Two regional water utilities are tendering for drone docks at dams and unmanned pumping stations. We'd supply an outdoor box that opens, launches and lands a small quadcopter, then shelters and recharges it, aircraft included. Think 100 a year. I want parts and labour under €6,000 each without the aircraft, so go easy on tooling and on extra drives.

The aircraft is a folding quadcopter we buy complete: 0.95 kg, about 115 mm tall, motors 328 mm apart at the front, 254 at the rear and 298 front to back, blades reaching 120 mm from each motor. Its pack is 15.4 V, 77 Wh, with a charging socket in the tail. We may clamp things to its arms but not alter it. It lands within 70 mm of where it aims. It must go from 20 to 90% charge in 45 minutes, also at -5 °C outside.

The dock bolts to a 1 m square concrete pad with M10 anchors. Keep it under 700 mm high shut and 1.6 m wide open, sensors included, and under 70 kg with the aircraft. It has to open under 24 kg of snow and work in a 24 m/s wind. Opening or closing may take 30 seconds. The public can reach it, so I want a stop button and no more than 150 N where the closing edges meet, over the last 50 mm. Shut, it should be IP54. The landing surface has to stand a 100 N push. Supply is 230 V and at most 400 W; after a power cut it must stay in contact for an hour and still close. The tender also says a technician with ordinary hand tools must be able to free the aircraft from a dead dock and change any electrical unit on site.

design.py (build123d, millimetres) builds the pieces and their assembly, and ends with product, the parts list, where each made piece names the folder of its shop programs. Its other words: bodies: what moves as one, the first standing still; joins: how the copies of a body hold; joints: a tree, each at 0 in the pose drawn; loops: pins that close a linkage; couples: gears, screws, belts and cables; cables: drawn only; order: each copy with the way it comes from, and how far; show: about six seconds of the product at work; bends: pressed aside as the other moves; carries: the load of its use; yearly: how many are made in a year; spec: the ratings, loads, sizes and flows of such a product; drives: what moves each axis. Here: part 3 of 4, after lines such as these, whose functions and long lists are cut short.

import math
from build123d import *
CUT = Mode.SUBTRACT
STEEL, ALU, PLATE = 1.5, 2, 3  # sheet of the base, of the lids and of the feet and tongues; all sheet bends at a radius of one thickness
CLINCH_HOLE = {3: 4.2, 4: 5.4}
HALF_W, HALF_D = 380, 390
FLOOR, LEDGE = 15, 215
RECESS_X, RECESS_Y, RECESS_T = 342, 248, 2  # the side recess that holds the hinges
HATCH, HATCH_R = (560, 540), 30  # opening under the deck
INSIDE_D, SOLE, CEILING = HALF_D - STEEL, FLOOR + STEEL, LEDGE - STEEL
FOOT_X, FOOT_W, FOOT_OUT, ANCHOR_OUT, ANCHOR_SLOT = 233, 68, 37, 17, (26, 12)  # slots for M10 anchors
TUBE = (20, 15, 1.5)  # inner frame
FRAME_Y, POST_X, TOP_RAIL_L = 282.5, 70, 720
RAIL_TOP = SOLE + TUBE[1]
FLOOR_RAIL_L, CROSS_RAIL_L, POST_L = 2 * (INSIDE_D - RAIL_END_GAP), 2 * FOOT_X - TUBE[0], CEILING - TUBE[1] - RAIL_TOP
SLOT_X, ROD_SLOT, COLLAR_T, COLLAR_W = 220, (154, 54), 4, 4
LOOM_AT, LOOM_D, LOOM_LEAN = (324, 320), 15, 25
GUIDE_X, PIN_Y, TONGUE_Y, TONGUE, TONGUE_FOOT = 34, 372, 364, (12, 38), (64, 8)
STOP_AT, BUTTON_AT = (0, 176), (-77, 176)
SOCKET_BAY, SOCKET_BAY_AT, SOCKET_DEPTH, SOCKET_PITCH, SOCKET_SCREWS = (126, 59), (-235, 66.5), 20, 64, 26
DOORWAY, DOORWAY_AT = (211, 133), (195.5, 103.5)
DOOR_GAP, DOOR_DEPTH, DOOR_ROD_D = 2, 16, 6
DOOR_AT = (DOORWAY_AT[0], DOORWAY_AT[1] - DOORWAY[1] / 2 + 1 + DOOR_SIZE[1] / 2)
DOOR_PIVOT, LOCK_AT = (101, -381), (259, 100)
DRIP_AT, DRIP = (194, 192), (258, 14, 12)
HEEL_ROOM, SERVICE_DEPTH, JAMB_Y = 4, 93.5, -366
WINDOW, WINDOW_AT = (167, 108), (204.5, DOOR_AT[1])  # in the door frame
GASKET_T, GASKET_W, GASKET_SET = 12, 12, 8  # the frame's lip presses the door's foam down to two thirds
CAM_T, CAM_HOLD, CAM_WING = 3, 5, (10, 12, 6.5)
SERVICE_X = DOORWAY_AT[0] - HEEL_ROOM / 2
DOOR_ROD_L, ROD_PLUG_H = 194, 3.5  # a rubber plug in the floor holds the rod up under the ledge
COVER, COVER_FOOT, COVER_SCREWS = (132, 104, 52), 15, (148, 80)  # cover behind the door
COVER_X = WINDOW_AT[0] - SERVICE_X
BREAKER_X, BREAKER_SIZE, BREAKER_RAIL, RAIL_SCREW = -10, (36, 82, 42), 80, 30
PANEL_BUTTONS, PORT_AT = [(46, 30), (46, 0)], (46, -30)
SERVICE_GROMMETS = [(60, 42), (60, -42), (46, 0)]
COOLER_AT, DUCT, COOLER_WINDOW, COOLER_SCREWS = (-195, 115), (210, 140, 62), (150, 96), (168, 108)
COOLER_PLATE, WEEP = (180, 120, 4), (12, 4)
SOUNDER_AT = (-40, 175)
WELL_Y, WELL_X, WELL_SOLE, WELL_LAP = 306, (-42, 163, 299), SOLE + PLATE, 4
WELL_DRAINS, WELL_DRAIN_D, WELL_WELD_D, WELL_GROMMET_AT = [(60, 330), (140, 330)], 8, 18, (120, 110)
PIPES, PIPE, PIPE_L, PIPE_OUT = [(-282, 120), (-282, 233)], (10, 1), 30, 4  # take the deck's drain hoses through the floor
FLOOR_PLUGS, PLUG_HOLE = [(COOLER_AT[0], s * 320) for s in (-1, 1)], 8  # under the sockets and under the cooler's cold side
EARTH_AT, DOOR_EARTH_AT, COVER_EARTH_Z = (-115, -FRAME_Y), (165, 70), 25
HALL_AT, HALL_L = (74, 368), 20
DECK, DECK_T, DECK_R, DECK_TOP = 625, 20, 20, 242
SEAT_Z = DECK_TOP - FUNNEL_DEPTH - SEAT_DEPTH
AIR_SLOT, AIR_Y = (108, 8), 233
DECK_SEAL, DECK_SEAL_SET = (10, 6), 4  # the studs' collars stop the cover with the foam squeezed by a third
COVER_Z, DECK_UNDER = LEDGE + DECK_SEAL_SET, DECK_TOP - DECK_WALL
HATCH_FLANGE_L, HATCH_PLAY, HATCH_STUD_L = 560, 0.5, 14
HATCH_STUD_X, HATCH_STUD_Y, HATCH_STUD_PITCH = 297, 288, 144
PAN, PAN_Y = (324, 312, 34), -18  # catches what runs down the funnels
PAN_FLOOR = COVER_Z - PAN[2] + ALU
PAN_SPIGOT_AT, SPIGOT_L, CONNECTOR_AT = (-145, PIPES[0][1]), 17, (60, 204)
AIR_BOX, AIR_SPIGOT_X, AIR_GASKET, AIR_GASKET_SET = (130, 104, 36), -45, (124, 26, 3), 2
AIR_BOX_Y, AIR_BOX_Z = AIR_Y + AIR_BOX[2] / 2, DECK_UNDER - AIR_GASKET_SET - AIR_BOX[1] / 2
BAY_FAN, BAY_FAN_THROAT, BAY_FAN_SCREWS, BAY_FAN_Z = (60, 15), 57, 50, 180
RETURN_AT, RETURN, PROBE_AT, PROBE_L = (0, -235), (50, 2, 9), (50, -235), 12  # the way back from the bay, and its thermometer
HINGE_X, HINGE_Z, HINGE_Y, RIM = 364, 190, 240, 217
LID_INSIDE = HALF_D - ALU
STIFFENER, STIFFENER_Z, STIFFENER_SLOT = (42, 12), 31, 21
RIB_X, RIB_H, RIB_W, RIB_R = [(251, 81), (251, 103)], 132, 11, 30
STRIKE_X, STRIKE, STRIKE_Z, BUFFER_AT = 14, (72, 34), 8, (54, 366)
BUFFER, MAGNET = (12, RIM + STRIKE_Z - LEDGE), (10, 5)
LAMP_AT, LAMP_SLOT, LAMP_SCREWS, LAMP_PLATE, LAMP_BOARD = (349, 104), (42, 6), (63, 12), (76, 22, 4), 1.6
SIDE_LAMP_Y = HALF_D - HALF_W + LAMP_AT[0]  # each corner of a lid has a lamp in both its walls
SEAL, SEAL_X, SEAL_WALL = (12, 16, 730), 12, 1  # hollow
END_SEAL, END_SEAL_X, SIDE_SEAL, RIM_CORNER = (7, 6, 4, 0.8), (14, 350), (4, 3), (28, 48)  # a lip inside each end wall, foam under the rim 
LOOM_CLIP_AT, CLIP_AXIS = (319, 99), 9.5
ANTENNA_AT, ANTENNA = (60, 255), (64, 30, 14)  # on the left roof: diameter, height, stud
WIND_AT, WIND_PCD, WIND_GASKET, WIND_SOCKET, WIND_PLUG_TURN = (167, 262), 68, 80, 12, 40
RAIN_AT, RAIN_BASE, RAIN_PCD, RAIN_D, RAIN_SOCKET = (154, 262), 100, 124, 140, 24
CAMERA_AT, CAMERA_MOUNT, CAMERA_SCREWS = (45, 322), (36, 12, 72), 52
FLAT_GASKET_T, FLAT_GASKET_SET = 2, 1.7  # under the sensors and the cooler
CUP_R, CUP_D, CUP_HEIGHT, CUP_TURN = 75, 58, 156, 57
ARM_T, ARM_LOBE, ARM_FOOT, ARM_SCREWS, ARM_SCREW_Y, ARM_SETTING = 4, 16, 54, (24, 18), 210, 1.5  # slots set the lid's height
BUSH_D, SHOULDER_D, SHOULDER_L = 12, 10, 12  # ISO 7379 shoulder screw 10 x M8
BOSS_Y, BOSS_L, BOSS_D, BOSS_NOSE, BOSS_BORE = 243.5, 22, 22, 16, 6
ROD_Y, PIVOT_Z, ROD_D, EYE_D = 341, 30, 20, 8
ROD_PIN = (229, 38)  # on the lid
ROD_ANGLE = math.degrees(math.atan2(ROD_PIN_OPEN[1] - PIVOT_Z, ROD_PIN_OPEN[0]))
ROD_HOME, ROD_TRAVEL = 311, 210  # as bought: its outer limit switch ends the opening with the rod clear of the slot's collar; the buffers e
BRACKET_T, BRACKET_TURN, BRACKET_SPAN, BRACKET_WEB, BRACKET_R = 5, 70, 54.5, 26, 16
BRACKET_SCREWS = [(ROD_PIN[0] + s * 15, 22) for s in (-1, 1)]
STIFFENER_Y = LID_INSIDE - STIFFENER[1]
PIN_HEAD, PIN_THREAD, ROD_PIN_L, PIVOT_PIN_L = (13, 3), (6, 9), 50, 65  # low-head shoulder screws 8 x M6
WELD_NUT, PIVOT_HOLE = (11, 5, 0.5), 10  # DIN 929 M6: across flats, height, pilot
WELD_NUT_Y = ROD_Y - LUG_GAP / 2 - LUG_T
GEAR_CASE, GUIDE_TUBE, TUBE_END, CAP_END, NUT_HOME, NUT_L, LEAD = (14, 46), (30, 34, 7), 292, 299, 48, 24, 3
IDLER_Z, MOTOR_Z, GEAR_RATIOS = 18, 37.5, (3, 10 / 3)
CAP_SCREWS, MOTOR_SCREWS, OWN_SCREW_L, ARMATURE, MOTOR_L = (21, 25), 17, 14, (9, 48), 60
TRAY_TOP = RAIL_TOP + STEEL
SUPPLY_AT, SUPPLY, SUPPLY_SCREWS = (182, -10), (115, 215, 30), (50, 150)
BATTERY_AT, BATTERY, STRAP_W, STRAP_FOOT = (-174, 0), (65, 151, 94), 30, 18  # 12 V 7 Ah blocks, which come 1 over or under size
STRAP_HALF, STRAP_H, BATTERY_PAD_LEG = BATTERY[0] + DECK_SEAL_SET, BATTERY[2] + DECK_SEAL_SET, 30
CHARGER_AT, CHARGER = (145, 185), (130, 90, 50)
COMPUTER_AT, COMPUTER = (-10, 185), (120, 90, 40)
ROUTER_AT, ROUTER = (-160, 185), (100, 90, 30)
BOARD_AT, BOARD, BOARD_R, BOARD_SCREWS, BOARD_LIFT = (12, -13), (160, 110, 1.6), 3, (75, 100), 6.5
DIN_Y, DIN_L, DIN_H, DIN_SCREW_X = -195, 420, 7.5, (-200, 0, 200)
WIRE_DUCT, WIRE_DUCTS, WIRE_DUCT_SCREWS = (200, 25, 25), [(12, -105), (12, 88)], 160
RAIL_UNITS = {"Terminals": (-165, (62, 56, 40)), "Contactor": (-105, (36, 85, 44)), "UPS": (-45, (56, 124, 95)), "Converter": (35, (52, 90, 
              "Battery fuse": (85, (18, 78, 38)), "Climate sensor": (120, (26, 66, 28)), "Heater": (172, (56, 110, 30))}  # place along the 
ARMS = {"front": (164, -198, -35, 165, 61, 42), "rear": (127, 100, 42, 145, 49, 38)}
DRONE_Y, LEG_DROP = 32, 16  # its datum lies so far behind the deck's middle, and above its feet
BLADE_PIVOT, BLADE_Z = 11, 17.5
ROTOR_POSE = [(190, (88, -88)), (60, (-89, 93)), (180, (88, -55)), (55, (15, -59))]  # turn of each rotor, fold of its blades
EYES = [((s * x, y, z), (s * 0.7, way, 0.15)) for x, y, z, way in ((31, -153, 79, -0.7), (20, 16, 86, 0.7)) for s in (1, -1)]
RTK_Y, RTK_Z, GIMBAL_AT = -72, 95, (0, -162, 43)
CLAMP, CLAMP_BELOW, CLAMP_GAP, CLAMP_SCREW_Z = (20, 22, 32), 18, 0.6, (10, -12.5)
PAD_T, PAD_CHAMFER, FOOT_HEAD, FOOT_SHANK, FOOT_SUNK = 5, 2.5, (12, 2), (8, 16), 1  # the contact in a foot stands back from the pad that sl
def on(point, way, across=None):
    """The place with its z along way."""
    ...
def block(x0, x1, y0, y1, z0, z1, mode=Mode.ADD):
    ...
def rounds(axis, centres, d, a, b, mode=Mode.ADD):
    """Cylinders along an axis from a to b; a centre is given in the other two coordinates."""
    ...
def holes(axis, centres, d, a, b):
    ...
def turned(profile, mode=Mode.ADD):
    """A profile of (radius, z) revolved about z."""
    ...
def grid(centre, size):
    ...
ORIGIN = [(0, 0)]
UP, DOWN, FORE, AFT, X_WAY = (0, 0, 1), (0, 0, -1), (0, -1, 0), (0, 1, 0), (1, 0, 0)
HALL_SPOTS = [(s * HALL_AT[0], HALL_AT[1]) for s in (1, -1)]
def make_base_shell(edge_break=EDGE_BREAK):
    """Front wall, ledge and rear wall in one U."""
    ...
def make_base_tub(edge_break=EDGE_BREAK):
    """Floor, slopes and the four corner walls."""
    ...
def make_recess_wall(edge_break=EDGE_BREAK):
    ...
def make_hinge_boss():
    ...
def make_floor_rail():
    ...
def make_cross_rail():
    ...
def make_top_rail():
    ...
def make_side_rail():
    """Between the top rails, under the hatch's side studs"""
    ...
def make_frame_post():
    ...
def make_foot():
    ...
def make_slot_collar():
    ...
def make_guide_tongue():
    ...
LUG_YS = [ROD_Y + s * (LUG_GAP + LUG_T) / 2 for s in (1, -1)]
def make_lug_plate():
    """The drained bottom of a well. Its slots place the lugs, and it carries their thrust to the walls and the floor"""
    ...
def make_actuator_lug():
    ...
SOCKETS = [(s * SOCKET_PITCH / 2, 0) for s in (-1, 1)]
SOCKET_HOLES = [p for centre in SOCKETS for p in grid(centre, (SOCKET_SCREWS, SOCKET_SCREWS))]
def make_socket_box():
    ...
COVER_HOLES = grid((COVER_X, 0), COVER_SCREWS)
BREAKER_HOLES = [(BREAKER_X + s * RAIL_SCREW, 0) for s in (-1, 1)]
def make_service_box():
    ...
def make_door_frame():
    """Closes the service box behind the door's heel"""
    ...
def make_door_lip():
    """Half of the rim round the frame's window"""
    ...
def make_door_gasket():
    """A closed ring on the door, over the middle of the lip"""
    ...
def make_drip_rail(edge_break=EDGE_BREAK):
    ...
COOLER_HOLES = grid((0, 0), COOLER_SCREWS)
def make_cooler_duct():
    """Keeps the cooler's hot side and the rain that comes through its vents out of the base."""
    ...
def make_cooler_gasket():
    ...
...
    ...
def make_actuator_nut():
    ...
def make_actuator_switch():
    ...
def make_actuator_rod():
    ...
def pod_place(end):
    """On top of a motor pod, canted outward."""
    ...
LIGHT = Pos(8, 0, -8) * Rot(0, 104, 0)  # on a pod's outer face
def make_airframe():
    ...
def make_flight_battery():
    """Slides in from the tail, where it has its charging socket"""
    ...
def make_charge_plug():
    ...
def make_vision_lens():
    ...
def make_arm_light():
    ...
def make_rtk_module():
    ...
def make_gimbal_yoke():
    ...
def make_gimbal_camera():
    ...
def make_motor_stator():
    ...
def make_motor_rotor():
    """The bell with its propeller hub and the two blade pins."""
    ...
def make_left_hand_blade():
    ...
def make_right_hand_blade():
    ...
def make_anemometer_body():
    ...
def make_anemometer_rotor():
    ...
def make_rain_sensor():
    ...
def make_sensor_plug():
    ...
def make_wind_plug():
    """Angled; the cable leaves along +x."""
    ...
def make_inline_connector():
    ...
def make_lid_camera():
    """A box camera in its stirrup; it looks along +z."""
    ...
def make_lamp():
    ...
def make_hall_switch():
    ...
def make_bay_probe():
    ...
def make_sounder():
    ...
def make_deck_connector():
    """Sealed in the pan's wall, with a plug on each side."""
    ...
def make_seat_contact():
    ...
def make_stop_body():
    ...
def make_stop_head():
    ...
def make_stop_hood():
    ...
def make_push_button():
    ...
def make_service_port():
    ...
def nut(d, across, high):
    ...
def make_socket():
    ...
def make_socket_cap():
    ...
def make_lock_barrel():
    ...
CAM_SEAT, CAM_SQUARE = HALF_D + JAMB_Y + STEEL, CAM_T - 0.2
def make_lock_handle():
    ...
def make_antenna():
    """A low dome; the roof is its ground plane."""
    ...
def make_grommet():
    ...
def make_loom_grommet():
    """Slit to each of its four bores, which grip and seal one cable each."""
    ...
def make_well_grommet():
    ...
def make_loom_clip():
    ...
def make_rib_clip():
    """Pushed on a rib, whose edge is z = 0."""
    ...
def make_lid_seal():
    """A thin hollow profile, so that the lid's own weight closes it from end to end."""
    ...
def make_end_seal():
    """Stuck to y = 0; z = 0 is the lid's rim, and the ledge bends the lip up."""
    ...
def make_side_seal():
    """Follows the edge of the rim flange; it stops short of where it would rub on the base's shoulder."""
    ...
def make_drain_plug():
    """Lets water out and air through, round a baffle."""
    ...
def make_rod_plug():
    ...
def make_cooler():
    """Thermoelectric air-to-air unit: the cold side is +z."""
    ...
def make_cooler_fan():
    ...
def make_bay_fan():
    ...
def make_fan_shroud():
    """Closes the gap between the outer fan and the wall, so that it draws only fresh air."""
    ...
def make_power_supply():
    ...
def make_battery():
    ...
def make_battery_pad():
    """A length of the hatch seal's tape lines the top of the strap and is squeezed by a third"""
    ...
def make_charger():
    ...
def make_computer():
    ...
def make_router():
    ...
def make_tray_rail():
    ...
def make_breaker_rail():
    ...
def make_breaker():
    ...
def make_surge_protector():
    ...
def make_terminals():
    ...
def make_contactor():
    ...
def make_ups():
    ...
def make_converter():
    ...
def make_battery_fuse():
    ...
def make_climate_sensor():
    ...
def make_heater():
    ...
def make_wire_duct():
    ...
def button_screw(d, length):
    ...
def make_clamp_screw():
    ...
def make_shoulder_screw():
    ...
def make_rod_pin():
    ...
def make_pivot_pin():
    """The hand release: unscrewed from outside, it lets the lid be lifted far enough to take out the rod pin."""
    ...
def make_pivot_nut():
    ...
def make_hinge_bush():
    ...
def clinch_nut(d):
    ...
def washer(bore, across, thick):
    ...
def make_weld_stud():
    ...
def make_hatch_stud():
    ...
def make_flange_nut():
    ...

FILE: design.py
def make_deck_seal():
    """Sponge tape round the hatch; the nuts draw the cover down on it."""
    with BuildPart() as seal:
        with BuildSketch():
            for grow, mode in ((1 + DECK_SEAL[0], Mode.ADD), (1, CUT)):
                RectangleRounded(HATCH[0] + 2 * grow, HATCH[1] + 2 * grow, HATCH_R + grow, mode=mode)
        extrude(amount=DECK_SEAL[1])
    return seal.part


def make_earth_lug():
    with BuildPart() as lug:
        rounds("z", ORIGIN, 12, 0, 1)
        block(0, 20, -2.5, 2.5, 0, 1)
        block(11, 20, -2.5, 2.5, 1, 4)
        holes("z", ORIGIN, 6.6, 0, 1)
    return lug.part


def make_buffer():
    with BuildPart() as buffer:
        turned([(0, 0), (BUFFER[0] / 2, 0), (BUFFER[0] / 2 - 1, -BUFFER[1]), (0, -BUFFER[1])])
    return buffer.part


def make_magnet():
    with BuildPart() as magnet:
        rounds("z", ORIGIN, MAGNET[0], 0, MAGNET[1])
    return magnet.part


# ---------------------------------------------------------------- places

HALVES = [Location(), Rot(0, 0, 180)]  # the left lid and its drive are the right ones, turned about z
LIDS = [h * Pos(HINGE_X, 0, HINGE_Z) * Rot(0, 90, 0) * Pos(-HINGE_X, 0, RIM - HINGE_Z) for h in HALVES]
RIGHT_LID, LEFT_LID = LIDS
ACTUATORS = [h * Pos(0, ROD_Y, PIVOT_Z) * Rot(0, -ROD_ANGLE, 0) for h in HALVES]
ENDS, INWARD = (1, -1), (-1, 0, 0)


def front(centre, y=-HALF_D):
    """On the front face, looking out of it."""
    return on((centre[0], y, centre[1]), FORE, X_WAY)


def within(frames, places):
    return [frame * place for frame in frames for place in places]


def heads(centres, z):
    return [Pos(x, y, z) for x, y in centres]


def backs(centres, z):
    return [on((x, y, z), DOWN) for x, y in centres]


def copies(piece, places):
    return [piece.moved(place) for place in places]


SOCKET_BOX = front(SOCKET_BAY_AT, SOCKET_DEPTH - INSIDE_D)
SERVICE = front((SERVICE_X, DOORWAY_AT[1]), SERVICE_DEPTH - INSIDE_D)
DUCT_BACK = front(COOLER_AT, INSIDE_D - DUCT[2])
COOLER = DUCT_BACK * Pos(0, 0, FLAT_GASKET_SET)
STOP, LOCK = front(STOP_AT, -HALF_D - 2), front(LOCK_AT)
ON_TRAY, ON_HATCH, UNDER_DECK = Pos(0, 0, TRAY_TOP), Pos(0, 0, COVER_Z + ALU), Pos(0, 0, DECK_TOP - DECK_T)
AIR = front((0, AIR_BOX_Z), AIR_BOX_Y)
FAN_PLATE, CONNECTOR = AIR * Pos(0, 0, AIR_BOX[2]), on((PAN[0] / 2, *CONNECTOR_AT), X_WAY)
SPIGOTS = [(*PAN_SPIGOT_AT, PAN_FLOOR), (AIR_SPIGOT_X, AIR_Y, AIR_BOX_Z - AIR_BOX[1] / 2 + ALU)]  # their tops
SEATS, DECK_SCREWS = heads(LEG_SPOTS, SEAT_Z), within([UNDER_DECK], SKIRT_SCREWS)
SOUNDER = on((SOUNDER_AT[0], HALF_D, SOUNDER_AT[1]), AFT)
ON_COVER = SERVICE * Pos(0, 0, STEEL + COVER[2])
ON_RAIL = {name: ON_TRAY * Pos(x, DIN_Y, DIN_H) for name, (x, _) in RAIL_UNITS.items()}
BREAKER, SURGE = [SERVICE * Pos(BREAKER_X + x, 0, STEEL + DIN_H) for x in (18, -18)]
EARTH = Pos(*EARTH_AT, RAIL_TOP) * Rot(0, 0, 180)
DOOR_EARTH = on((DOOR_EARTH_AT[0], -INSIDE_D, DOOR_EARTH_AT[1]), AFT, INWARD)

COVER_EARTH = SERVICE * on((COVER_X + COVER[0] / 2 - STEEL, 0, COVER_EARTH_Z), INWARD, FORE)
EARTHS = [EARTH, DOOR_EARTH, COVER_EARTH]
SIDE_STIFFENERS = within(LIDS, [on((HALF_W - ALU - STIFFENER[1], 0, STIFFENER_Z), INWARD, FORE)])
DRIVE_STIFFENERS = within(LIDS, [on((0, STIFFENER_Y, STIFFENER_Z), FORE, X_WAY)])
LAMPS = within(LIDS, [*[on((LAMP_AT[0], s * LID_INSIDE, LAMP_AT[1]), (0, -s, 0), UP) for s in ENDS],
                      *[on((HALF_W - ALU, s * SIDE_LAMP_Y, LAMP_AT[1]), INWARD, UP) for s in ENDS]])
CAMERA = RIGHT_LID * ROOF * on((*CAMERA_AT, -ALU - CAMERA_MOUNT[1]), DOWN, AFT)
RAIN, WIND, DOME = RIGHT_LID * ROOF * Pos(*RAIN_AT), LEFT_LID * ROOF * Pos(*WIND_AT), LEFT_LID * ROOF * Pos(*ANTENNA_AT)
RIB_CLIPS = [(x, LOOM_AT[1], roof_z(x + ALU / 2) - ALU - RIB_W) for x in RIB_X[1]]
ON_GASKET = Pos(0, 0, FLAT_GASKET_SET)
RAIN_PLUG, WIND_PLUG = RAIN * ON_GASKET * Pos(0, 0, -RAIN_SOCKET), WIND * ON_GASKET * Pos(0, 0, -WIND_SOCKET) * Rot(0, 0, WIND_PLUG_TURN)
INLINE_AT = [(478, 262, 338), (540, 296, 352), (549, 312, 338)]
MOTORS = [ON_DECK * arm_place(end, side) * pod_place(end) for end, side in CORNERS]
ROTORS = [motor * Rot(0, 0, turn) for motor, (turn, _) in zip(MOTORS, ROTOR_POSE)]
BLADES = [[rotor * Rot(0, 0, 180 * k) * Pos(BLADE_PIVOT, 0, BLADE_Z) * Rot(0, 0, fold) for k, fold in enumerate(folds)] for rotor, (_, folds) in zip(ROTORS, ROTOR_POSE)]
CLAMPS = [leg * Pos(0, 0, LEG_DROP + ARMS[end][4]) * Rot(0, 0, 90 - 90 * side) for leg, (end, side) in zip(LEGS, CORNERS)]

if __name__ == "__main__":
    m3_clinch, m4_clinch = clinch_nut(3), clinch_nut(4)
    m3x8, m4x6, m4x10 = button_screw(3, 8), button_screw(4, 6), button_screw(4, 10)
    arm_light, flange_nut, m16_nut, m22_nut = make_arm_light(), make_flange_nut(), nut(16, 19, 3), nut(22, 27, 5)
    assembly = Compound(children=[
        make_base_tub(),  # Base tub-1
        make_base_shell(),  # Base shell-1
        *copies(make_recess_wall(), HALVES),  # Recess wall
        *copies(make_hinge_boss(), within(HALVES, [on((HINGE_X, s * BOSS_Y, HINGE_Z), (0, s, 0)) for s in ENDS])),  # Hinge boss
        *copies(make_floor_rail(), within(HALVES, [on((FOOT_X, 0, SOLE + TUBE[1] / 2), AFT, X_WAY)])),  # Floor rail
        *copies(make_cross_rail(), within(HALVES, [on((0, FRAME_Y, SOLE + TUBE[1] / 2), X_WAY, AFT)])),  # Cross rail
        *copies(make_frame_post(), within(HALVES, [Pos(s * POST_X, FRAME_Y, RAIL_TOP + POST_L / 2) for s in ENDS])),  # Frame post
        *copies(make_top_rail(), within(HALVES, [on((0, FRAME_Y, CEILING - TUBE[1] / 2), X_WAY, AFT)])),  # Top rail
        *copies(make_side_rail(), within(HALVES, [on((HATCH_STUD_X, 0, CEILING - TUBE[1] / 2), AFT, X_WAY)])),  # Side rail
        *copies(make_foot(), within(HALVES, [Pos(s * FOOT_X, -HALF_D, 0) for s in ENDS])),  # Foot
        *copies(make_slot_collar(), within(HALVES, [Pos(SLOT_X, ROD_Y, LEDGE)])),  # Slot collar
        *copies(make_guide_tongue(), within(HALVES, [front((GUIDE_X, LEDGE), -TONGUE_Y)])),  # Guide tongue
        *copies(make_lug_plate(), within(HALVES, [Pos(0, 0, SOLE)])),  # Lug plate
        *copies(make_actuator_lug(), within(HALVES, [front((0, PIVOT_Z), y) for y in LUG_YS])),  # Actuator lug
        *copies(make_pivot_nut(), within(HALVES, [front((0, PIVOT_Z), WELD_NUT_Y)])),  # Pivot nut
        *copies(make_hatch_stud(), heads(HATCH_STUDS, LEDGE)),  # Hatch stud
        SOCKET_BOX * make_socket_box(),  # Socket box-1
        SERVICE * make_service_box(),  # Service box-1
        front((SERVICE_X, DOORWAY_AT[1]), JAMB_Y + STEEL) * make_door_frame(),  # Door frame-1
        *copies(make_door_lip(), within([front(WINDOW_AT, JAMB_Y)], HALVES)),  # Door lip
        Pos(DRIP_AT[0], -HALF_D, DRIP_AT[1]) * make_drip_rail(),  # Drip rail-1
        DUCT_BACK * Rot(180, 0, 0) * make_cooler_duct(),  # Cooler duct-1
        *copies(make_weld_stud(), [*heads(TRAY_STUDS, RAIL_TOP), *EARTHS]),  # Weld stud
        *copies(flange_nut, [*heads(TRAY_STUDS, TRAY_TOP), *within(EARTHS, [Pos(0, 0, 1)])]),  # Flange nut
        *copies(make_earth_lug(), EARTHS),  # Earth lug
        *copies(make_drain_plug(), heads(FLOOR_PLUGS, FLOOR)),  # Drain plug
        *copies(make_side_insulation(), within(HALVES, [on((RECESS_X - RECESS_T, 0, (FLOOR + LEDGE) / 2), INWARD, AFT)])),  # Side insulation
        Pos(0, 0, SOLE) * make_floor_insulation(),  # Floor insulation-1
        *copies(make_rod_well(), within(HALVES, [front((0, 0), WELL_Y)])),  # Rod well
        *copies(make_well_roof(), HALVES),  # Well roof
        *copies(make_well_floor(), HALVES),  # Well floor
        *copies(make_well_grommet(), within(HALVES, [front(WELL_GROMMET_AT, WELL_Y - STEEL)])),  # Well grommet
        *copies(make_drain_pipe(), heads(PIPES, FLOOR - PIPE_OUT + PIPE_L / 2)),  # Drain pipe
        *copies(make_locating_pin(), within(HALVES, [Pos(GUIDE_X, PIN_Y, LEDGE)])),  # Locating pin
        *copies(make_loom_grommet(), within(HALVES, [Pos(*LOOM_AT, LEDGE)])),  # Loom grommet
        *copies(make_grommet(), within([SERVICE], heads(SERVICE_GROMMETS, STEEL))),  # Grommet
        *copies(make_hall_switch(), heads(HALL_SPOTS, LEDGE)),  # Hall switch
        DUCT_BACK * make_cooler_gasket(),  # Cooler gasket-1
        COOLER * make_cooler(),  # Cooler-1
        *copies(make_cooler_fan(), [COOLER * Pos(0, 0, 29), COOLER * on((0, 0, -33), DOWN)]),  # Cooler fan
        front(COOLER_AT, INSIDE_D) * make_fan_shroud(),  # Fan shroud-1
        *copies(m4x10, within([COOLER], heads(COOLER_HOLES, COOLER_PLATE[2]))),  # Cooler screw
        *copies(m4_clinch, within([DUCT_BACK], backs(COOLER_HOLES, -STEEL))),  # Cooler nut
        SOUNDER * make_sounder(),  # Sounder-1
        front(SOUNDER_AT, INSIDE_D) * m22_nut,  # Sounder nut-1
        SOCKET_BOX * Pos(*SOCKETS[0], STEEL) * make_socket(),  # Mains socket-1
        SOCKET_BOX * Pos(*SOCKETS[1], STEEL) * make_socket(),  # Network socket-1
        *copies(make_socket_cap(), within([SOCKET_BOX], heads(SOCKETS, STEEL))),  # Socket cap
        *copies(m3x8, within([SOCKET_BOX], heads(SOCKET_HOLES, STEEL + 3))),  # Socket screw
        *copies(m3_clinch, within([SOCKET_BOX], backs(SOCKET_HOLES, 0))),  # Socket nut
        front(STOP_AT) * make_stop_hood(),  # Stop hood-1
        STOP * make_stop_body(),  # Stop body-1
        STOP * make_stop_head(),  # Stop head-1
        front(STOP_AT) * on((0, 0, -STEEL), DOWN) * m22_nut,  # Stop nut-1
        front(BUTTON_AT) * make_push_button(),  # Power button-1
        *copies(make_push_button(), within([ON_COVER], heads(PANEL_BUTTONS, 0))),  # Lid button
        ON_COVER * Pos(*PORT_AT) * make_service_port(),  # Service port-1
        *copies(m16_nut, [front(BUTTON_AT) * on((0, 0, -STEEL), DOWN), *within([ON_COVER], backs(PANEL_BUTTONS + [PORT_AT], -STEEL))]),  # Button nut
        SERVICE * Pos(BREAKER_X, 0, STEEL) * make_breaker_rail(),  # Breaker rail-1
        BREAKER * make_breaker(),  # Breaker-1
        SURGE * make_surge_protector(),  # Surge protector-1
        SERVICE * Pos(0, 0, STEEL) * make_service_cover(),  # Service cover-1
        *copies(m4x6, within([SERVICE], heads(BREAKER_HOLES, STEEL + 1) + heads(COVER_HOLES, 2 * STEEL))),  # Service screw
        *copies(m4_clinch, within([SERVICE], backs(BREAKER_HOLES + COVER_HOLES, 0))),  # Service nut
        front(WINDOW_AT, GASKET_T - INSIDE_D) * make_door_gasket(),  # Door gasket-1
        front(DOOR_AT) * Rot(180, 0, 0) * make_door(),  # Door-1
        Pos(*DOOR_PIVOT, CEILING - DOOR_ROD_L / 2) * make_door_rod(),  # Door rod-1
        Pos(*DOOR_PIVOT, FLOOR) * make_rod_plug(),  # Rod plug-1
        Pos(*DOOR_PIVOT, DOORWAY_AT[1] - DOORWAY[1] / 2) * washer(DOOR_ROD_D + 0.4, 12, 1),  # Door washer-1
        LOCK * make_lock_barrel(),  # Lock barrel-1
        LOCK * make_lock_handle(),  # Lock handle-1
        LOCK * on((0, 0, -STEEL), DOWN) * nut(19, 22, 3.5),  # Lock nut-1
        LOCK * on((0, 0, -CAM_SEAT), DOWN, X_WAY) * make_lock_cam(),  # Lock cam-1
        LOCK * on((0, 0, -CAM_SEAT - CAM_T), DOWN) * washer(4.3, 12, 1),  # Cam washer-1
        LOCK * on((0, 0, -CAM_SEAT - CAM_T - 1), DOWN) * m4x10,  # Cam screw-1
        ON_TRAY * make_equipment_tray(),  # Equipment tray-1
        *copies(m4_clinch, within([ON_TRAY], backs(TRAY_NUTS, -STEEL))),  # Tray nut
        *copies(m4x6, within([ON_TRAY], heads(UNIT_HOLES, 2) + heads(DIN_HOLES, 1) + heads(WIRE_DUCT_HOLES, 2) + heads(SHEET_HOLES, STEEL))),  # Tray screw
        ON_TRAY * Pos(*SUPPLY_AT) * make_supply_plate(),  # Supply plate-1
        ON_TRAY * Pos(*SUPPLY_AT, STEEL) * make_power_supply(),  # Power supply-1
        *copies(m4x6, within([ON_TRAY], backs(grid(SUPPLY_AT, SUPPLY_SCREWS), 0))),  # Supply screw
        *copies(make_battery(), [ON_TRAY * Pos(BATTERY_AT[0] + s * BATTERY[0] / 2, BATTERY_AT[1]) for s in ENDS]),  # Battery
        ON_TRAY * Pos(*BATTERY_AT) * make_battery_strap(),  # Battery strap-1
        ON_TRAY * Pos(*BATTERY_AT, STRAP_H) * make_battery_pad(),  # Battery pad-1
        *copies(make_battery_cleat(), [ON_TRAY * Pos(*BATTERY_AT) * turn * Pos(0, CLEAT_Y) for turn in HALVES]),  # Battery cleat
        ON_TRAY * Pos(*CHARGER_AT) * make_charger(),  # Charger-1
        ON_TRAY * Pos(*COMPUTER_AT) * make_computer(),  # Computer-1
        ON_TRAY * Pos(*ROUTER_AT) * make_router(),  # Router-1
        *copies(washer(3, CLINCH_HOLE[3], STEEL + BOARD_LIFT), within([ON_TRAY], heads(STANDOFFS, -STEEL))),  # Standoff
        ON_TRAY * Pos(*BOARD_AT, BOARD_LIFT) * make_controller_board(),  # Controller board-1
        *copies(m3x8, within([ON_TRAY], heads(STANDOFFS, BOARD_LIFT + BOARD[2]))),  # Board screw
        *copies(make_wire_duct(), within([ON_TRAY], heads(WIRE_DUCTS, 0))),  # Wire duct
        ON_TRAY * Pos(0, DIN_Y) * make_tray_rail(),  # Tray rail-1
        ON_RAIL["Terminals"] * make_terminals(),  # Terminals-1
        ON_RAIL["Contactor"] * make_contactor(),  # Contactor-1
        ON_RAIL["UPS"] * make_ups(),  # UPS-1
        ON_RAIL["Converter"] * make_converter(),  # Converter-1
        ON_RAIL["Battery fuse"] * make_battery_fuse(),  # Battery fuse-1
        ON_RAIL["Climate sensor"] * make_climate_sensor(),  # Climate sensor-1
        ON_RAIL["Heater"] * make_heater(),  # Heater-1
        *copies(make_actuator_case(), ACTUATORS),  # Actuator case
        *copies(make_actuator_cap(), ACTUATORS),  # Actuator cap
        *copies(make_actuator_motor(), ACTUATORS),  # Actuator motor
        *copies(button_screw(2.5, OWN_SCREW_L), within(ACTUATORS, [on((CAP_END, y, z), X_WAY) for y, z in CAP_HOLES] +
                                                       [on((GEAR_CASE[0] + 22, y, z), INWARD) for y, z in MOTOR_HOLES])),  # Actuator screw
        *copies(make_actuator_bearing(), ACTUATORS),  # Actuator bearing
        *copies(make_actuator_switch(), within(ACTUATORS, [Pos(NUT_HOME + 5), Pos(NUT_END - 5)])),  # Actuator limit switch
        *copies(make_actuator_pinion(), within(ACTUATORS, [Pos(0, 0, MOTOR_Z)])),  # Actuator pinion
        *copies(make_actuator_idler(), within(ACTUATORS, [Pos(0, 0, IDLER_Z)])),  # Actuator idler
        *copies(make_actuator_lead_screw(), ACTUATORS),  # Actuator lead screw
        *copies(make_actuator_nut(), ACTUATORS),  # Actuator nut
        *copies(make_actuator_rod(), ACTUATORS),  # Actuator rod
        *copies(make_pivot_pin(), within(HALVES, [on((0, WELD_NUT_Y + WELD_NUT[2] + PIVOT_PIN_L, PIVOT_Z), AFT)])),  # Pivot pin
        RIGHT_LID * make_right_lid_shell(),  # Right lid shell-1
        LEFT_LID * make_left_lid_shell(),  # Left lid shell-1
        RIGHT_LID * make_right_rear_wall(),  # Right rear wall-1
        RIGHT_LID * make_right_front_wall(),  # Right front wall-1
        LEFT_LID * make_left_front_wall(),  # Left front wall-1
        LEFT_LID * make_left_rear_wall(),  # Left rear wall-1
        *copies(make_side_stiffener(), SIDE_STIFFENERS),  # Side stiffener
        *copies(make_drive_stiffener(), DRIVE_STIFFENERS),  # Drive stiffener
        *copies(make_hinge_pad(), SIDE_STIFFENERS),  # Hinge pad
        *copies(make_corner_bulkhead(), within(LIDS, [on((HALF_W - ALU, STIFFENER_Y, STIFFENER_Z), AFT, DOWN)])),  # Corner bulkhead
        *copies(make_rod_pad(), DRIVE_STIFFENERS),  # Rod pad
        *copies(make_end_stiffener(), within(LIDS, [on((0, -STIFFENER_Y, STIFFENER_Z), AFT, X_WAY)])),  # End stiffener
        *copies(make_lid_rib(), [lid * on((x - ALU / 2, 0, roof_z(x + ALU / 2) - ALU), X_WAY, AFT) for lid, xs in zip(LIDS, RIB_X) for x in xs]),  # Lid rib
        *copies(make_strike(), within(LIDS, [Pos(0, LID_INSIDE, STRIKE_Z)])),  # Strike
        *copies(make_tongue_strike(), within(LIDS, [on((0, -LID_INSIDE, STRIKE_Z + ALU), DOWN, X_WAY)])),  # Tongue strike
        *copies(make_buffer(), within(LIDS, [Pos(BUFFER_AT[0], s * BUFFER_AT[1], STRIKE_Z) for s in ENDS])),  # Buffer
        *copies(make_magnet(), [lid * Pos(HALL_AT[0], s * HALL_AT[1], STRIKE_Z + ALU - MAGNET[1]) for lid, s in zip(LIDS, ENDS)]),  # Magnet
        *copies(make_end_seal(), within(LIDS, [Pos(sum(END_SEAL_X) / 2) * turn * Pos(0, LID_INSIDE) for turn in HALVES])),  # End seal
        *copies(make_side_seal(), LIDS),  # Side seal
        *copies(make_drive_hinge_arm(), within(LIDS, [Pos(HINGE_X, HINGE_Y, HINGE_Z - RIM)])),  # Drive hinge arm
        *copies(make_far_hinge_arm(), within(LIDS, [Pos(HINGE_X, -HINGE_Y, HINGE_Z - RIM)])),  # Far hinge arm
        *copies(make_hinge_bush(), within(HALVES, [on((HINGE_X, s * (HINGE_Y + ARM_T / 2), HINGE_Z), (0, s, 0)) for s in ENDS])),  # Hinge bush
        *copies(make_shoulder_screw(), within(HALVES, [on((HINGE_X, s * (BOSS_Y + BOSS_BORE - SHOULDER_L), HINGE_Z), (0, -s, 0)) for s in ENDS])),  # Shoulder screw
        *copies(button_screw(5, 12), within(LIDS, [on((HALF_W - ALU - STIFFENER[1] - ARM_T, y, z), INWARD) for y, z in ARM_HOLES])),  # Hinge screw
        *copies(make_rod_bracket(), within(LIDS, [BRACKET])),  # Rod bracket
        *copies(button_screw(5, 16), within(LIDS, [front(spot, STIFFENER_Y - BRACKET_T) for spot in BRACKET_SCREWS])),  # Bracket screw
        *copies(make_rod_pin(), within(LIDS, [front(ROD_PIN, STIFFENER_Y - BRACKET_T - ROD_PIN_L)])),  # Rod pin
        *copies(make_rod_spacer(), within(LIDS, [on((ROD_PIN[0], ROD_Y + ROD_D / 2 + 0.3, ROD_PIN[1]), AFT)])),  # Rod spacer
        *copies(make_lamp(), LAMPS),  # Lamp
        *copies(make_lamp_plate(), within(LAMPS, [Pos(0, 0, LAMP_BOARD)])),  # Lamp plate
        *copies(button_screw(2.5, 8), within(LAMPS, backs(LAMP_PLATE_HOLES, -ALU))),  # Lamp screw
        *copies(make_cable_strip(), within(LIDS, [front(COVE, 0)])),  # Cable strip
        *copies(make_loom_clip(), within(LIDS, [on((HALF_W - ALU, *LOOM_CLIP_AT), INWARD, UP)])),  # Loom clip
        RIGHT_LID * ROOF * Pos(SEAL_X, 0, -ALU - SEAL[1] / 2) * Rot(90, 0, 0) * make_lid_seal(),  # Lid seal-1
        CAMERA * make_camera_mount(),  # Camera mount-1
        CAMERA * make_lid_camera(),  # Lid camera-1
        *copies(m4x6, within([CAMERA], heads(CAMERA_HOLES, 2))),  # Camera screw
        *copies(m4_clinch, within([CAMERA], backs(CAMERA_HOLES, -ALU))),  # Camera nut
        RAIN * make_rain_gasket(),  # Rain gasket-1
        RAIN * ON_GASKET * make_rain_sensor(),  # Rain sensor-1
        RAIN_PLUG * make_sensor_plug(),  # Sensor plug-1
        *copies(button_screw(3, 10), within([RAIN], backs(RAIN_RING, -ALU))),  # Rain screw
        *copies(make_inline_connector(), [Pos(*spot) for spot in INLINE_AT]),  # Inline connector
        WIND * make_wind_gasket(),  # Wind gasket-1
        WIND * ON_GASKET * make_anemometer_body(),  # Anemometer body-1
        WIND * ON_GASKET * Rot(0, 0, 270 - CUP_TURN) * make_anemometer_rotor(),  # Anemometer cups-1
        *copies(m4x10, within([WIND], backs(WIND_RING, -ALU))),  # Wind screw
        WIND_PLUG * make_wind_plug(),  # Wind plug-1
        DOME * make_antenna(),  # Antenna-1
        DOME * on((0, 0, -ALU), DOWN) * m16_nut,  # Antenna nut-1
        *copies(make_rib_clip(), [LEFT_LID * on(spot, DOWN, X_WAY) for spot in RIB_CLIPS]),  # Rib clip
        Pos(0, 0, LEDGE) * make_deck_seal(),  # Deck seal-1
        Pos(0, 0, COVER_Z) * make_hatch_cover(),  # Hatch cover-1
        *copies(flange_nut, heads(HATCH_STUDS, COVER_Z + ALU)),  # Hatch nut
        Pos(0, PAN_Y, COVER_Z - PAN[2]) * make_drip_pan(),  # Drip pan-1
        AIR * make_air_box(),  # Air box-1
        FAN_PLATE * make_fan_plate(),  # Fan plate-1
        FAN_PLATE * Pos(0, BAY_FAN_Z - AIR_BOX_Z, ALU) * make_bay_fan(),  # Bay fan-1
        *copies(button_screw(4, 20), within([FAN_PLATE], heads(BAY_FAN_HOLES, ALU + BAY_FAN[1]))),  # Fan screw
        *copies(m4_clinch, within([FAN_PLATE], backs(BAY_FAN_HOLES, 0))),  # Fan nut
        Pos(0, AIR_Y, DECK_UNDER - AIR_GASKET_SET) * make_air_gasket(),  # Air gasket-1
        *copies(make_drain_spigot(), [Pos(x, y, z - SPIGOT_L / 2) for x, y, z in SPIGOTS]),  # Drain spigot
        ON_HATCH * Pos(*RETURN_AT, RETURN[2] / 2) * make_return_collar(),  # Return collar-1

        ON_HATCH * Pos(*PROBE_AT) * make_bay_probe(),  # Bay probe-1
        CONNECTOR * make_deck_connector(),  # Deck connector-1
        CONNECTOR * on((0, 0, -ALU), DOWN) * m16_nut,  # Connector nut-1
        UNDER_DECK * make_deck(),  # Deck-1
        *copies(make_leg_socket(), SEATS),  # Leg socket
        *copies(make_seat_contact(), SEATS),  # Seat contact
        *copies(m3x8, DECK_SCREWS),  # Deck screw
        *copies(m3_clinch, within(DECK_SCREWS, backs(ORIGIN, -FLANGE_IN - ALU))),  # Deck nut
        ON_DECK * make_airframe(),  # Airframe-1
        ON_DECK * make_flight_battery(),  # Flight battery-1
        ON_DECK * make_charge_plug(),  # Charge plug-1
        ON_DECK * Pos(0, RTK_Y, RTK_Z) * make_rtk_module(),  # RTK module-1
        *copies(make_vision_lens(), [ON_DECK * on(*eye) for eye in EYES]),  # Vision lens
        *copies(arm_light, within(MOTORS[:2], [LIGHT])),  # Front light
        *copies(arm_light, within(MOTORS[2:], [LIGHT])),  # Rear light
        ON_DECK * Pos(*GIMBAL_AT) * make_gimbal_yoke(),  # Gimbal yoke-1
        ON_DECK * Pos(*GIMBAL_AT) * make_gimbal_camera(),  # Gimbal camera-1
        *copies(make_motor_stator(), MOTORS),  # Motor stator
        *copies(make_motor_rotor(), ROTORS),  # Motor rotor
        *copies(make_left_hand_blade(), BLADES[0] + BLADES[3]),  # Left hand blade
        *copies(make_right_hand_blade(), BLADES[1] + BLADES[2]),  # Right hand blade
        *copies(make_front_leg(), within(LEGS[:2], [Pos(0, 0, PAD_T)])),  # Front leg
        *copies(make_rear_leg(), within(LEGS[2:], [Pos(0, 0, PAD_T)])),  # Rear leg
        *copies(make_leg_tongue(), CLAMPS),  # Leg tongue
        *copies(make_foot_contact(), within(LEGS, [Pos(0, 0, FOOT_SUNK)])),  # Foot contact
        *copies(make_leg_pad(), LEGS),  # Leg pad
        *copies(make_clamp_jaw(), CLAMPS),  # Clamp jaw
        *copies(make_clamp_cap(), within(CLAMPS, [Rot(0, 0, 180)])),  # Clamp cap
        *copies(make_clamp_screw(), within(CLAMPS, [front((0, z), CLAMP_HEAD_DEPTH - CLAMP[1] / 2) for z in CLAMP_SCREW_Z])),  # Clamp screw
    ])


# ---------------------------------------------------------------- the product

WHITE, BLACK, CHROME, STAINLESS = "#cfdbe2 paint", "black plastic", "chrome", "stainless steel"
# The S355 is the cold-forming sheet S355MC to EN 10149-2, which takes the tight bends of hinge arms and lock cam
DC01, S235, S355, ALU_5052 = "steel DC01", "mild steel S235", "structural steel S355", "aluminium 5052-H32"
ACTUATOR = f"linear actuator 24 V 40 W, 750 N, {ROD_TRAVEL} mm stroke, {ROD_HOME} mm between pins when in, 16 mm/s, IP66, with gearbox, lead screw Tr10x3, limit switches and Hall encoder"
DRONE = "folding quadcopter of the Mavic 3T class, with its brushless motors, gimbal motor, camera and RTK module"
COOLER_UNIT = "thermoelectric air cooler 24 V 60 W with two fans"
STOP_UNIT = "emergency stop switch 22 mm, 2 NC, lit, twist release, 24 V 5 A"
LOCK_UNIT, WIND_UNIT = "quarter-turn wing lock 19 mm with detent", "cup anemometer RS-485, 24 V 0.5 W"


def made(material, finish, *names):
    return {name: {"folder": name.lower().replace(" ", "_"), "material": material, "finish": finish} for name in names}


def bought(what, finish, grams, material="ABS", threads=None):
    return {"bought": what, "finish": finish, "grams": grams, "material": material, **({"threads": threads} if threads else {})}


def standard(what, *names, finish=STAINLESS):
    return {name: {"bought": what, "finish": finish} for name in names}


def thread(male, d, pitch, z0, z1, centres=ORIGIN):
    return [{"male": male, "d": d, "pitch": pitch, "from": [x, y, z0], "to": [x, y, z1]} for x, y in centres]


def tapped_along_x(centres, x0, x1):
    return [{"male": False, "d": 2.5, "pitch": 0.45, "from": [x0, y, z], "to": [x1, y, z]} for y, z in centres]


PIECES = {
    **made(DC01, WHITE, "Base tub", "Base shell", "Recess wall", "Socket box", "Service box", "Door frame", "Door lip", "Drip rail", "Cooler duct",
           "Door", "Service cover"),
    **made(DC01, "#1c1c1e paint", "Rod well", "Well roof", "Well floor"),
    **made(S235, WHITE, "Hinge boss", "Floor rail", "Cross rail", "Frame post", "Top rail", "Side rail", "Foot", "Slot collar", "Lug plate", "Actuator lug",
           "Drain pipe", "Rod bracket"),
    **made(S355, WHITE, "Guide tongue", "Drive hinge arm", "Far hinge arm"),
    **made(S355, "zinc steel", "Lock cam"),
    **made(ALU_5052, WHITE, "Right lid shell", "Left lid shell", "Right rear wall", "Right front wall", "Left front wall", "Left rear wall",
           "Side stiffener", "Drive stiffener", "End stiffener", "Corner bulkhead", "Hinge pad", "Rod pad", "Lid rib", "Strike", "Tongue strike", "Camera mount", "Lamp plate"),
    **made(ALU_5052, "aluminium", "Hatch cover", "Drip pan", "Air box", "Fan plate"),
    **made("aluminium 6063-T6", "aluminium", "Drain spigot", "Return collar"),
    **made("galvanised steel DX51D", "zinc steel", "Equipment tray", "Supply plate", "Battery strap", "Battery cleat"),
    **made("stainless steel 303", STAINLESS, "Door rod"),
    **made("stainless steel 304", STAINLESS, "Locating pin"),
    **made("acetal (POM)", "white plastic", "Rod spacer"),
    **made("ASA", "#c9ced4 plastic", "Deck"),
    **made("ASA", BLACK, "Leg socket"),
    **made("PTFE", "white plastic", "Leg pad"),
    **made("brass C360", "gold", "Foot contact"),
    **made("foam", "#3a3a3c foam", "Side insulation", "Floor insulation", "Door gasket", "Air gasket"),
    **made("rubber EPDM", "black rubber", "Cable strip", "Rain gasket", "Wind gasket", "Cooler gasket"),
    **made("ASA", "#5d5048 plastic", "Front leg", "Rear leg"),
    **made("aluminium 6061-T6", "aluminium", "Leg tongue"),
    **made("ASA", "#908d8e plastic", "Clamp jaw", "Clamp cap"),
    **made("FR4", "green", "Controller board"),
    **standard("CLINCH M3", "Socket nut", "Deck nut"),
    **standard("CLINCH M4", "Cooler nut", "Service nut", "Tray nut", "Camera nut", "Fan nut"),
    **standard("STANDOFF M3x8", "Standoff"),
    **standard("ISO7380 M2.5x8", "Lamp screw", finish="#55585c steel"),
    **standard("ISO7380 M3x8", "Socket screw", "Board screw"),
    **standard("ISO7380 M3x10", "Rain screw"),
    **standard("ISO7380 M3x8", "Deck screw", finish="blackened steel"),
    **standard("ISO7380 M4x6", "Service screw", "Supply screw", "Tray screw", "Camera screw"),
    **standard("ISO7380 M4x10", "Cam screw", "Cooler screw", "Wind screw"),  # these and the M5 screws are bought with a nylon locking patch
    **standard("ISO7380 M4x20", "Fan screw"),
    **standard("ISO7380 M5x12", "Hinge screw"),
    **standard("ISO7380 M5x16", "Bracket screw"),
    **standard("TAPPING 2.2x16", "Clamp screw", finish="blackened steel"),
    **standard("FOOT 12x10", "Buffer", finish="#c4ccd0 rubber"),
    **standard("MAGNET 10x5", "Magnet", finish="nickel"),
    "Cam washer": bought("large washer ISO 7093, 4.3 x 12", STAINLESS, 1, "stainless steel 304"),
    "Door washer": bought("nylon thrust washer 6.4 x 12 x 1", "white plastic", 0.1, "PA6"),
    "Weld stud": bought("weld stud ISO 13918 PT M5x8", "copper", 1.5, S235, thread(True, 5, 0.8, 0.8, 8)),
    "Hatch stud": bought("weld stud M5x14 with a 4 mm collar", "copper", 3, S235, thread(True, 5, 0.8, DECK_SEAL_SET, HATCH_STUD_L)),
    **dict.fromkeys(("Flange nut", "Hatch nut"), bought("serrated flange nut DIN 6923 M5", STAINLESS, 2, "stainless steel 304", thread(False, 5, 0.8, 0, 5))),
    **{name: bought(f"low-head shoulder screw 8x{length} M6 with locking patch", STAINLESS, grams, "stainless steel 304", thread(True, 6, 1, -length, -length - PIN_THREAD[1]))
       for name, length, grams in (("Pivot pin", PIVOT_PIN_L, 30), ("Rod pin", ROD_PIN_L, 24))},
    "Pivot nut": bought("weld nut DIN 929 M6", "steel", 3, S235, thread(False, 6, 1, -WELD_NUT[2], WELD_NUT[1])),
    "Shoulder screw": bought("shoulder screw ISO 7379 10x12 M8 with locking patch", "#6b6660 steel", 21, "stainless steel 304", thread(True, 8, 1.25, -SHOULDER_L, -SHOULDER_L - 13)),
    "Hinge bush": bought("flanged polymer plain bearing 10x12x5", "#50565a plastic", 0.5, "acetal (POM)"),
    "Earth lug": bought("ring terminal 6 mm for 2.5 mm2 earth wire", "tin", 2, "copper"),
    "Grommet": bought("open grommet for a 25 mm hole", "black rubber", 1, "rubber EPDM"),
    "Loom grommet": bought("slit sealing grommet for a 25 mm hole and cables of 6, 6, 4 and 4 mm", "black rubber", 3, "rubber EPDM"),
    "Well grommet": bought("slit sealing grommet for a 25 mm hole and a 5 mm cable", "black rubber", 3, "rubber EPDM"),
    "Rib clip": bought("edge clip for 2 mm sheet with a 16 mm cable ring", BLACK, 1, "PA6"),
    "Loom clip": bought("self-adhesive cable clip 16 mm", BLACK, 1, "PA6"),
    "Rod plug": bought("solid rubber plug for an 8 mm hole", "black rubber", 0.6, "rubber EPDM"),
    "Drain plug": bought("snap-in drain and breather plug for an 8 mm hole", BLACK, 0.4, "PA6"),
    "Deck seal": bought("self-adhesive foam rubber tape 10 x 6, EPDM, 35 kPa, 2.2 m", "#70757a foam", 18, "foam"),
    "Side seal": bought("self-adhesive foam rubber tape 4 x 3, EPDM, 20 kPa, 730 long", "#c4ccd0 foam", 1, "foam"),
    "Lid seal": bought("self-adhesive hollow seal 12 x 16, silicone, 20 N/m, 730 long", "#b9c0c4 rubber", 35, "silicone"),
    "End seal": bought("self-adhesive lip seal, silicone, 10 N/m, 336 long", "#c4ccd0 rubber", 4, "silicone"),
    "Fan shroud": bought("self-adhesive foam gasket for an 80 mm fan, 8 thick", "#3a3a3c foam", 4, "foam"),
    "Hall switch": bought("snap-in Hall switch 5 V, IP67, with lead", "grey plastic", 8, "PA6"),
    "Bay probe": bought("snap-in temperature probe NTC 10k, IP67, with lead", "grey plastic", 8, "PA6"),
    "Bay fan": bought("fan 60 mm, 24 V 2 W, 35 m3/h, IP55", BLACK, 45),
    "Sounder": bought("panel sounder 22 mm, 24 V 0.5 W, IP65", BLACK, 20, "PA6", thread(True, 22, 1.5, 0, -16)),
    "Cooler": bought(COOLER_UNIT, "aluminium", 1300, "aluminium 6063-T6"),
    "Cooler fan": bought(COOLER_UNIT, BLACK, 85),
    "Antenna": bought("sealed dome antenna with two radio-link and two 4G elements, M16 stud", "white plastic", 110, "ASA", thread(True, 16, 1, 0, -ANTENNA[2])),
    "Mains socket": bought("sealed flange inlet, 3 poles, 250 V 16 A", CHROME, 45, "zinc"),
    "Network socket": bought("sealed flange socket RJ45", CHROME, 40, "zinc"),
    "Socket cap": bought("sealing cap for a 24 mm socket", "#8e222c rubber", 5, "silicone"),
    "Stop hood": bought("guard hood for a 22 mm stop button", "#e0b800 plastic", 18, "PC"),
    "Stop body": bought(STOP_UNIT, BLACK, 35, "PA6", thread(True, 22, 1.5, 0, -16)),
    "Stop head": bought(STOP_UNIT, "#a01828 plastic", 15, "PC"),
    **dict.fromkeys(("Stop nut", "Sounder nut"), bought("panel nut M22x1.5", "nickel", 9, "brass C360", thread(False, 22, 1.5, 0, 5))),
    "Power button": bought("sealed push button 16 mm, 24 V 2 A", "#7d8480 steel", 14, "stainless steel 304", thread(True, 16, 1, 0, -12)),
    "Lid button": bought("hold-to-run push button 16 mm, 24 V 2 A", STAINLESS, 14, "stainless steel 304", thread(True, 16, 1, 0, -12)),
    "Service port": bought("USB-C panel coupler 16 mm", BLACK, 8, "PA6", thread(True, 16, 1, 0, -20)),
    **dict.fromkeys(("Button nut", "Antenna nut", "Connector nut"), bought("panel nut M16x1", "nickel", 3, "brass C360", thread(False, 16, 1, 0, 3))),
    "Breaker rail": bought(f"DIN rail TS35x7.5, {BREAKER_RAIL} long", "zinc steel", 30, "galvanised steel DX51D"),
    "Tray rail": bought("DIN rail TS35x7.5, 420 long", "zinc steel", 140, "galvanised steel DX51D"),
    "Breaker": bought("residual-current breaker and mains switch, 2 poles, 230 V 6 A 30 mA", "white plastic", 200, "PA6 V0"),
    "Surge protector": bought("surge protector type 2, 275 V 20 kA", "#d8d8d2 plastic", 210, "PA6 V0"),
    "Terminals": bought("12 rail terminals 2.5 mm2 with earth and fuse terminals", "grey plastic", 110, "PA6 V0"),
    "Contactor": bought("contactor, 24 V coil, 2 NO 25 A", "white plastic", 230, "PA6 V0"),
    "UPS": bought("DC UPS and lead battery charger 24 V 20 A", "#2f6fb0 paint", 550, "aluminium 5052-H32"),
    "Converter": bought("DC converter 24 V to 12 V 60 W", "#2f6fb0 plastic", 215, "PC V0"),
    "Battery fuse": bought("rail fuse holder with fuse 15 A", "white plastic", 60, "PA6 V0"),
    "Climate sensor": bought("temperature and humidity sensor RS-485 for rail, with an input for a second probe, 24 V", "white plastic", 45),
    "Heater": bought("touch-safe PTC cabinet heater 24 V 100 W with thermostat and thermal fuse", "#303234 plastic", 300, "PA6-GF30 V0"),
    "Wire duct": bought("slotted wire duct 25x25, 200 long", "#303234 plastic", 30, "PVC"),
    "Power supply": bought("enclosed power supply 230 V to 24 V 350 W", "aluminium", 760, "aluminium 5052-H32", thread(False, 4, 0.7, 0, 6, grid((0, 0), SUPPLY_SCREWS))),
    "Battery": bought("sealed lead battery 12 V 7 Ah", "#2a2a2c plastic", 2150),
    "Battery pad": bought("self-adhesive foam rubber tape 10 x 6, EPDM, 35 kPa, 200 long", "#70757a foam", 2, "foam"),
    "Charger": bought("lithium charger 24 V to 17.6 V 6.5 A, CC/CV, with pack detection, thermistor input and RS-485", "black anodised aluminium", 620, "aluminium 6063-T6"),
    "Deck connector": bought("sealed bulkhead connector M16, 4 poles, 60 V 10 A, with its two plugs", BLACK, 30, "PA6", thread(True, 16, 1, 0, -12)),
    "Seat contact": bought("sealed spring contact 30 V 8 A, 1.5 N, 2 mm travel, gold-plated, with potted lead", "gold", 5, "brass C360"),
    "Charge plug": bought("keyed latching plug, 4 poles, 30 V 10 A", BLACK, 4, "PA6"),
    "Computer": bought("fanless mission computer with drone radio link, 12 V 20 W", "#4a4e54 paint", 520, "aluminium 6063-T6"),
    "Router": bought("4G router with Ethernet switch, 12 V 6 W", "#2f6fb0 paint", 260, "aluminium 6063-T6"),
    "Lock barrel": bought(LOCK_UNIT, CHROME, 28, "zinc", thread(True, 19, 1, 0, -18)),
    "Lock handle": bought(LOCK_UNIT, CHROME, 52, "zinc", thread(False, 4, 0.7, -CAM_SEAT - CAM_SQUARE, -CAM_SEAT + 9)),
    "Lock nut": bought("panel nut M19x1", "nickel", 4, "brass C360", thread(False, 19, 1, 0, 3.5)),
    "Actuator case": bought(ACTUATOR, "aluminium", 470, "aluminium 6063-T6", tapped_along_x(CAP_HOLES, TUBE_END, TUBE_END - 9)),
    "Actuator cap": bought(ACTUATOR, BLACK, 12, "PA6-GF30"),
    "Actuator motor": bought(ACTUATOR, "zinc steel", 200, DC01, tapped_along_x(MOTOR_HOLES, GEAR_CASE[1], GEAR_CASE[1] + 6)),
    "Actuator screw": bought(ACTUATOR, "steel", 0.6, "stainless steel 304", thread(True, 2.5, 0.45, 0, -OWN_SCREW_L)),
    "Actuator bearing": bought(ACTUATOR, "steel", 12, "bearing steel 100Cr6"),
    "Actuator limit switch": bought(ACTUATOR, BLACK, 1),
    "Actuator pinion": bought(ACTUATOR, "steel", 108, "steel C45"),
    "Actuator idler": bought(ACTUATOR, "steel", 42, "sintered steel"),
    "Actuator lead screw": bought(ACTUATOR, "steel", 175, "steel C45"),
    "Actuator nut": bought(ACTUATOR, "white plastic", 13, "acetal (POM)"),
    "Actuator rod": bought(ACTUATOR, "aluminium", 95, "aluminium 6063-T6"),
    "Lamp": bought("COB LED strip lamp 24 V 2 W, sealed", "#c8c040 plastic", 6, "aluminium 5052-H32"),
    "Lid camera": bought("miniature box camera 12 V 2 W with stirrup", BLACK, 70),
    "Rain sensor": bought("piezo rain sensor RS-485, 24 V 0.5 W", "aluminium", 520, "aluminium 6061-T6", thread(False, 3, 0.5, 0, 9, RAIN_RING) + thread(False, 12, 1, -RAIN_SOCKET, 10 - RAIN_SOCKET)),
    "Sensor plug": bought("M12 sensor plug, A-coded", BLACK, 14, "TPU", thread(True, 12, 1, 0, 9)),
    "Wind plug": bought("angled M12 sensor plug, A-coded", BLACK, 14, "TPU", thread(True, 12, 1, 0, 9)),
    "Inline connector": bought("keyed inline cable connector, IP67", BLACK, 12, "PA6"),
    "Anemometer body": bought(WIND_UNIT, BLACK, 210, "PC", thread(False, 4, 0.7, 0, 8, WIND_RING) + thread(False, 12, 1, -WIND_SOCKET, 10 - WIND_SOCKET)),  # its threads are in brass inserts
    "Anemometer cups": bought(WIND_UNIT, BLACK, 45, "PC"),
    "Airframe": bought(DRONE, "#423f3b plastic", 355, "PC"),
    "Flight battery": bought("flight battery 15.4 V 77 Wh with protection circuit, balancer, thermistor and a 4-pole charging socket", "#423f3b plastic", 335, "PC"),
    "RTK module": bought(DRONE, "#3b3b40 plastic", 24, "PC"),
    "Vision lens": bought(DRONE, "#0c0c10 plastic", 1, "PC"),
    "Front light": bought(DRONE, "#ff3030 plastic", 0.3, "PC"),
    "Rear light": bought(DRONE, "#30ff70 plastic", 0.3, "PC"),
    "Gimbal yoke": bought(DRONE, "#222224 plastic", 40, "PC"),
    "Gimbal camera": bought(DRONE, "#1a1a1c plastic", 60, "PC"),
    "Motor stator": bought(DRONE, "copper", 13, "copper"),
    "Motor rotor": bought(DRONE, "#1c1c1e paint", 11, "aluminium 6061-T6"),
    "Left hand blade": bought(DRONE, "#35322f plastic", 3.5, "PA6-GF30"),
    "Right hand blade": bought(DRONE, "#35322f plastic", 3.5, "PA6-GF30"),
}


def nos(name, first, last=None):
    return [f"{name}-{k}" for k in range(first, (last or first) + 1)]


def half(k, **counts):
    """The copies of side k (0 right, 1 left), for pieces of which each side has so many."""
    return [copy for name, count in counts.items() for copy in nos(name.replace("_", " "), k * count + 1, (k + 1) * count)]


def point(frame, x=0, y=0, z=0):
    return [round(v, 3) for v in (frame * Pos(x, y, z)).position]


def way(frame, x, y, z):
    return [round(v, 5) for v in (frame * Pos(x, y, z)).position - frame.position]


def put(names, toward=None, travel=60, **more):
    names = [names] if isinstance(names, str) else names
    return {"put": names, **({"from": list(toward), "travel": travel} if toward else {}), **more}


def group(name, steps, toward=None, travel=60, **more):
    return [{"group": name, "steps": steps}, put("@" + name, toward, travel, **more)]


def by_hatch(*moves):
    """A way out through the hatch: these moves, then straight up."""
    return {"path": [*[list(move) for move in moves], [0, 0, 320]]}


def joined(how, host, names):
    return [[name, host, how] for name in names]


SIDES = ("right", "left")
SHELLS = ["Right lid shell-1", "Left lid shell-1"]
DRIVE_WALLS, FAR_WALLS = ["Right rear wall-1", "Left front wall-1"], ["Right front wall-1", "Left rear wall-1"]
ROTOR_NAMES = ["front right rotor", "front left rotor", "rear right rotor", "rear left rotor"]  # right and left are the dock's; the drone faces -y
BLADE_COPIES = [nos("Left hand blade", 1, 2), nos("Right hand blade", 1, 2), nos("Right hand blade", 3, 4), nos("Left hand blade", 3, 4)]
LEG_COPIES = nos("Front leg", 1, 2) + nos("Rear leg", 1, 2)
AIRFRAME = ["Airframe-1", "RTK module-1", "Gimbal yoke-1", *nos("Vision lens", 1, 4), *nos("Front light", 1, 2), *nos("Rear light", 1, 2), *nos("Motor stator", 1, 4)]
RAIL_COPIES = [f"{name}-1" for name in RAIL_UNITS]

BODIES = {
    "base": ["Base tub-1"],
    "door": ["Door-1", "Door gasket-1", "Door washer-1", "Lock barrel-1", "Lock nut-1", "Weld stud-6", "Earth lug-2", "Flange nut-6"],
    "lock": ["Lock handle-1", "Lock cam-1", "Cam washer-1", "Cam screw-1"],
    "stop": ["Stop head-1"],
    "cups": ["Anemometer cups-1"],
    "drone": [*AIRFRAME, "Flight battery-1", "Charge plug-1", *LEG_COPIES, *[copy for name in ("Foot contact", "Leg tongue", "Leg pad", "Clamp jaw", "Clamp cap") for copy in nos(name, 1, 4)], *nos("Clamp screw", 1, 8)],
    "camera": ["Gimbal camera-1"],
}
JOINTS, LOOPS, COUPLES, DRIVES, JOINS = [], [], [], [], []
LID_FITTINGS = [
    ["Lid seal-1", "Camera mount-1", "Lid camera-1", "Rain gasket-1", "Rain sensor-1", "Sensor plug-1", *nos("Camera screw", 1, 2), *nos("Camera nut", 1, 2),
     *nos("Rain screw", 1, 6), *nos("Inline connector", 1, 3)],
    ["Wind gasket-1", "Anemometer body-1", "Wind plug-1", *nos("Wind screw", 1, 4), "Antenna-1", "Antenna nut-1", *nos("Rib clip", 1, 2)],
]
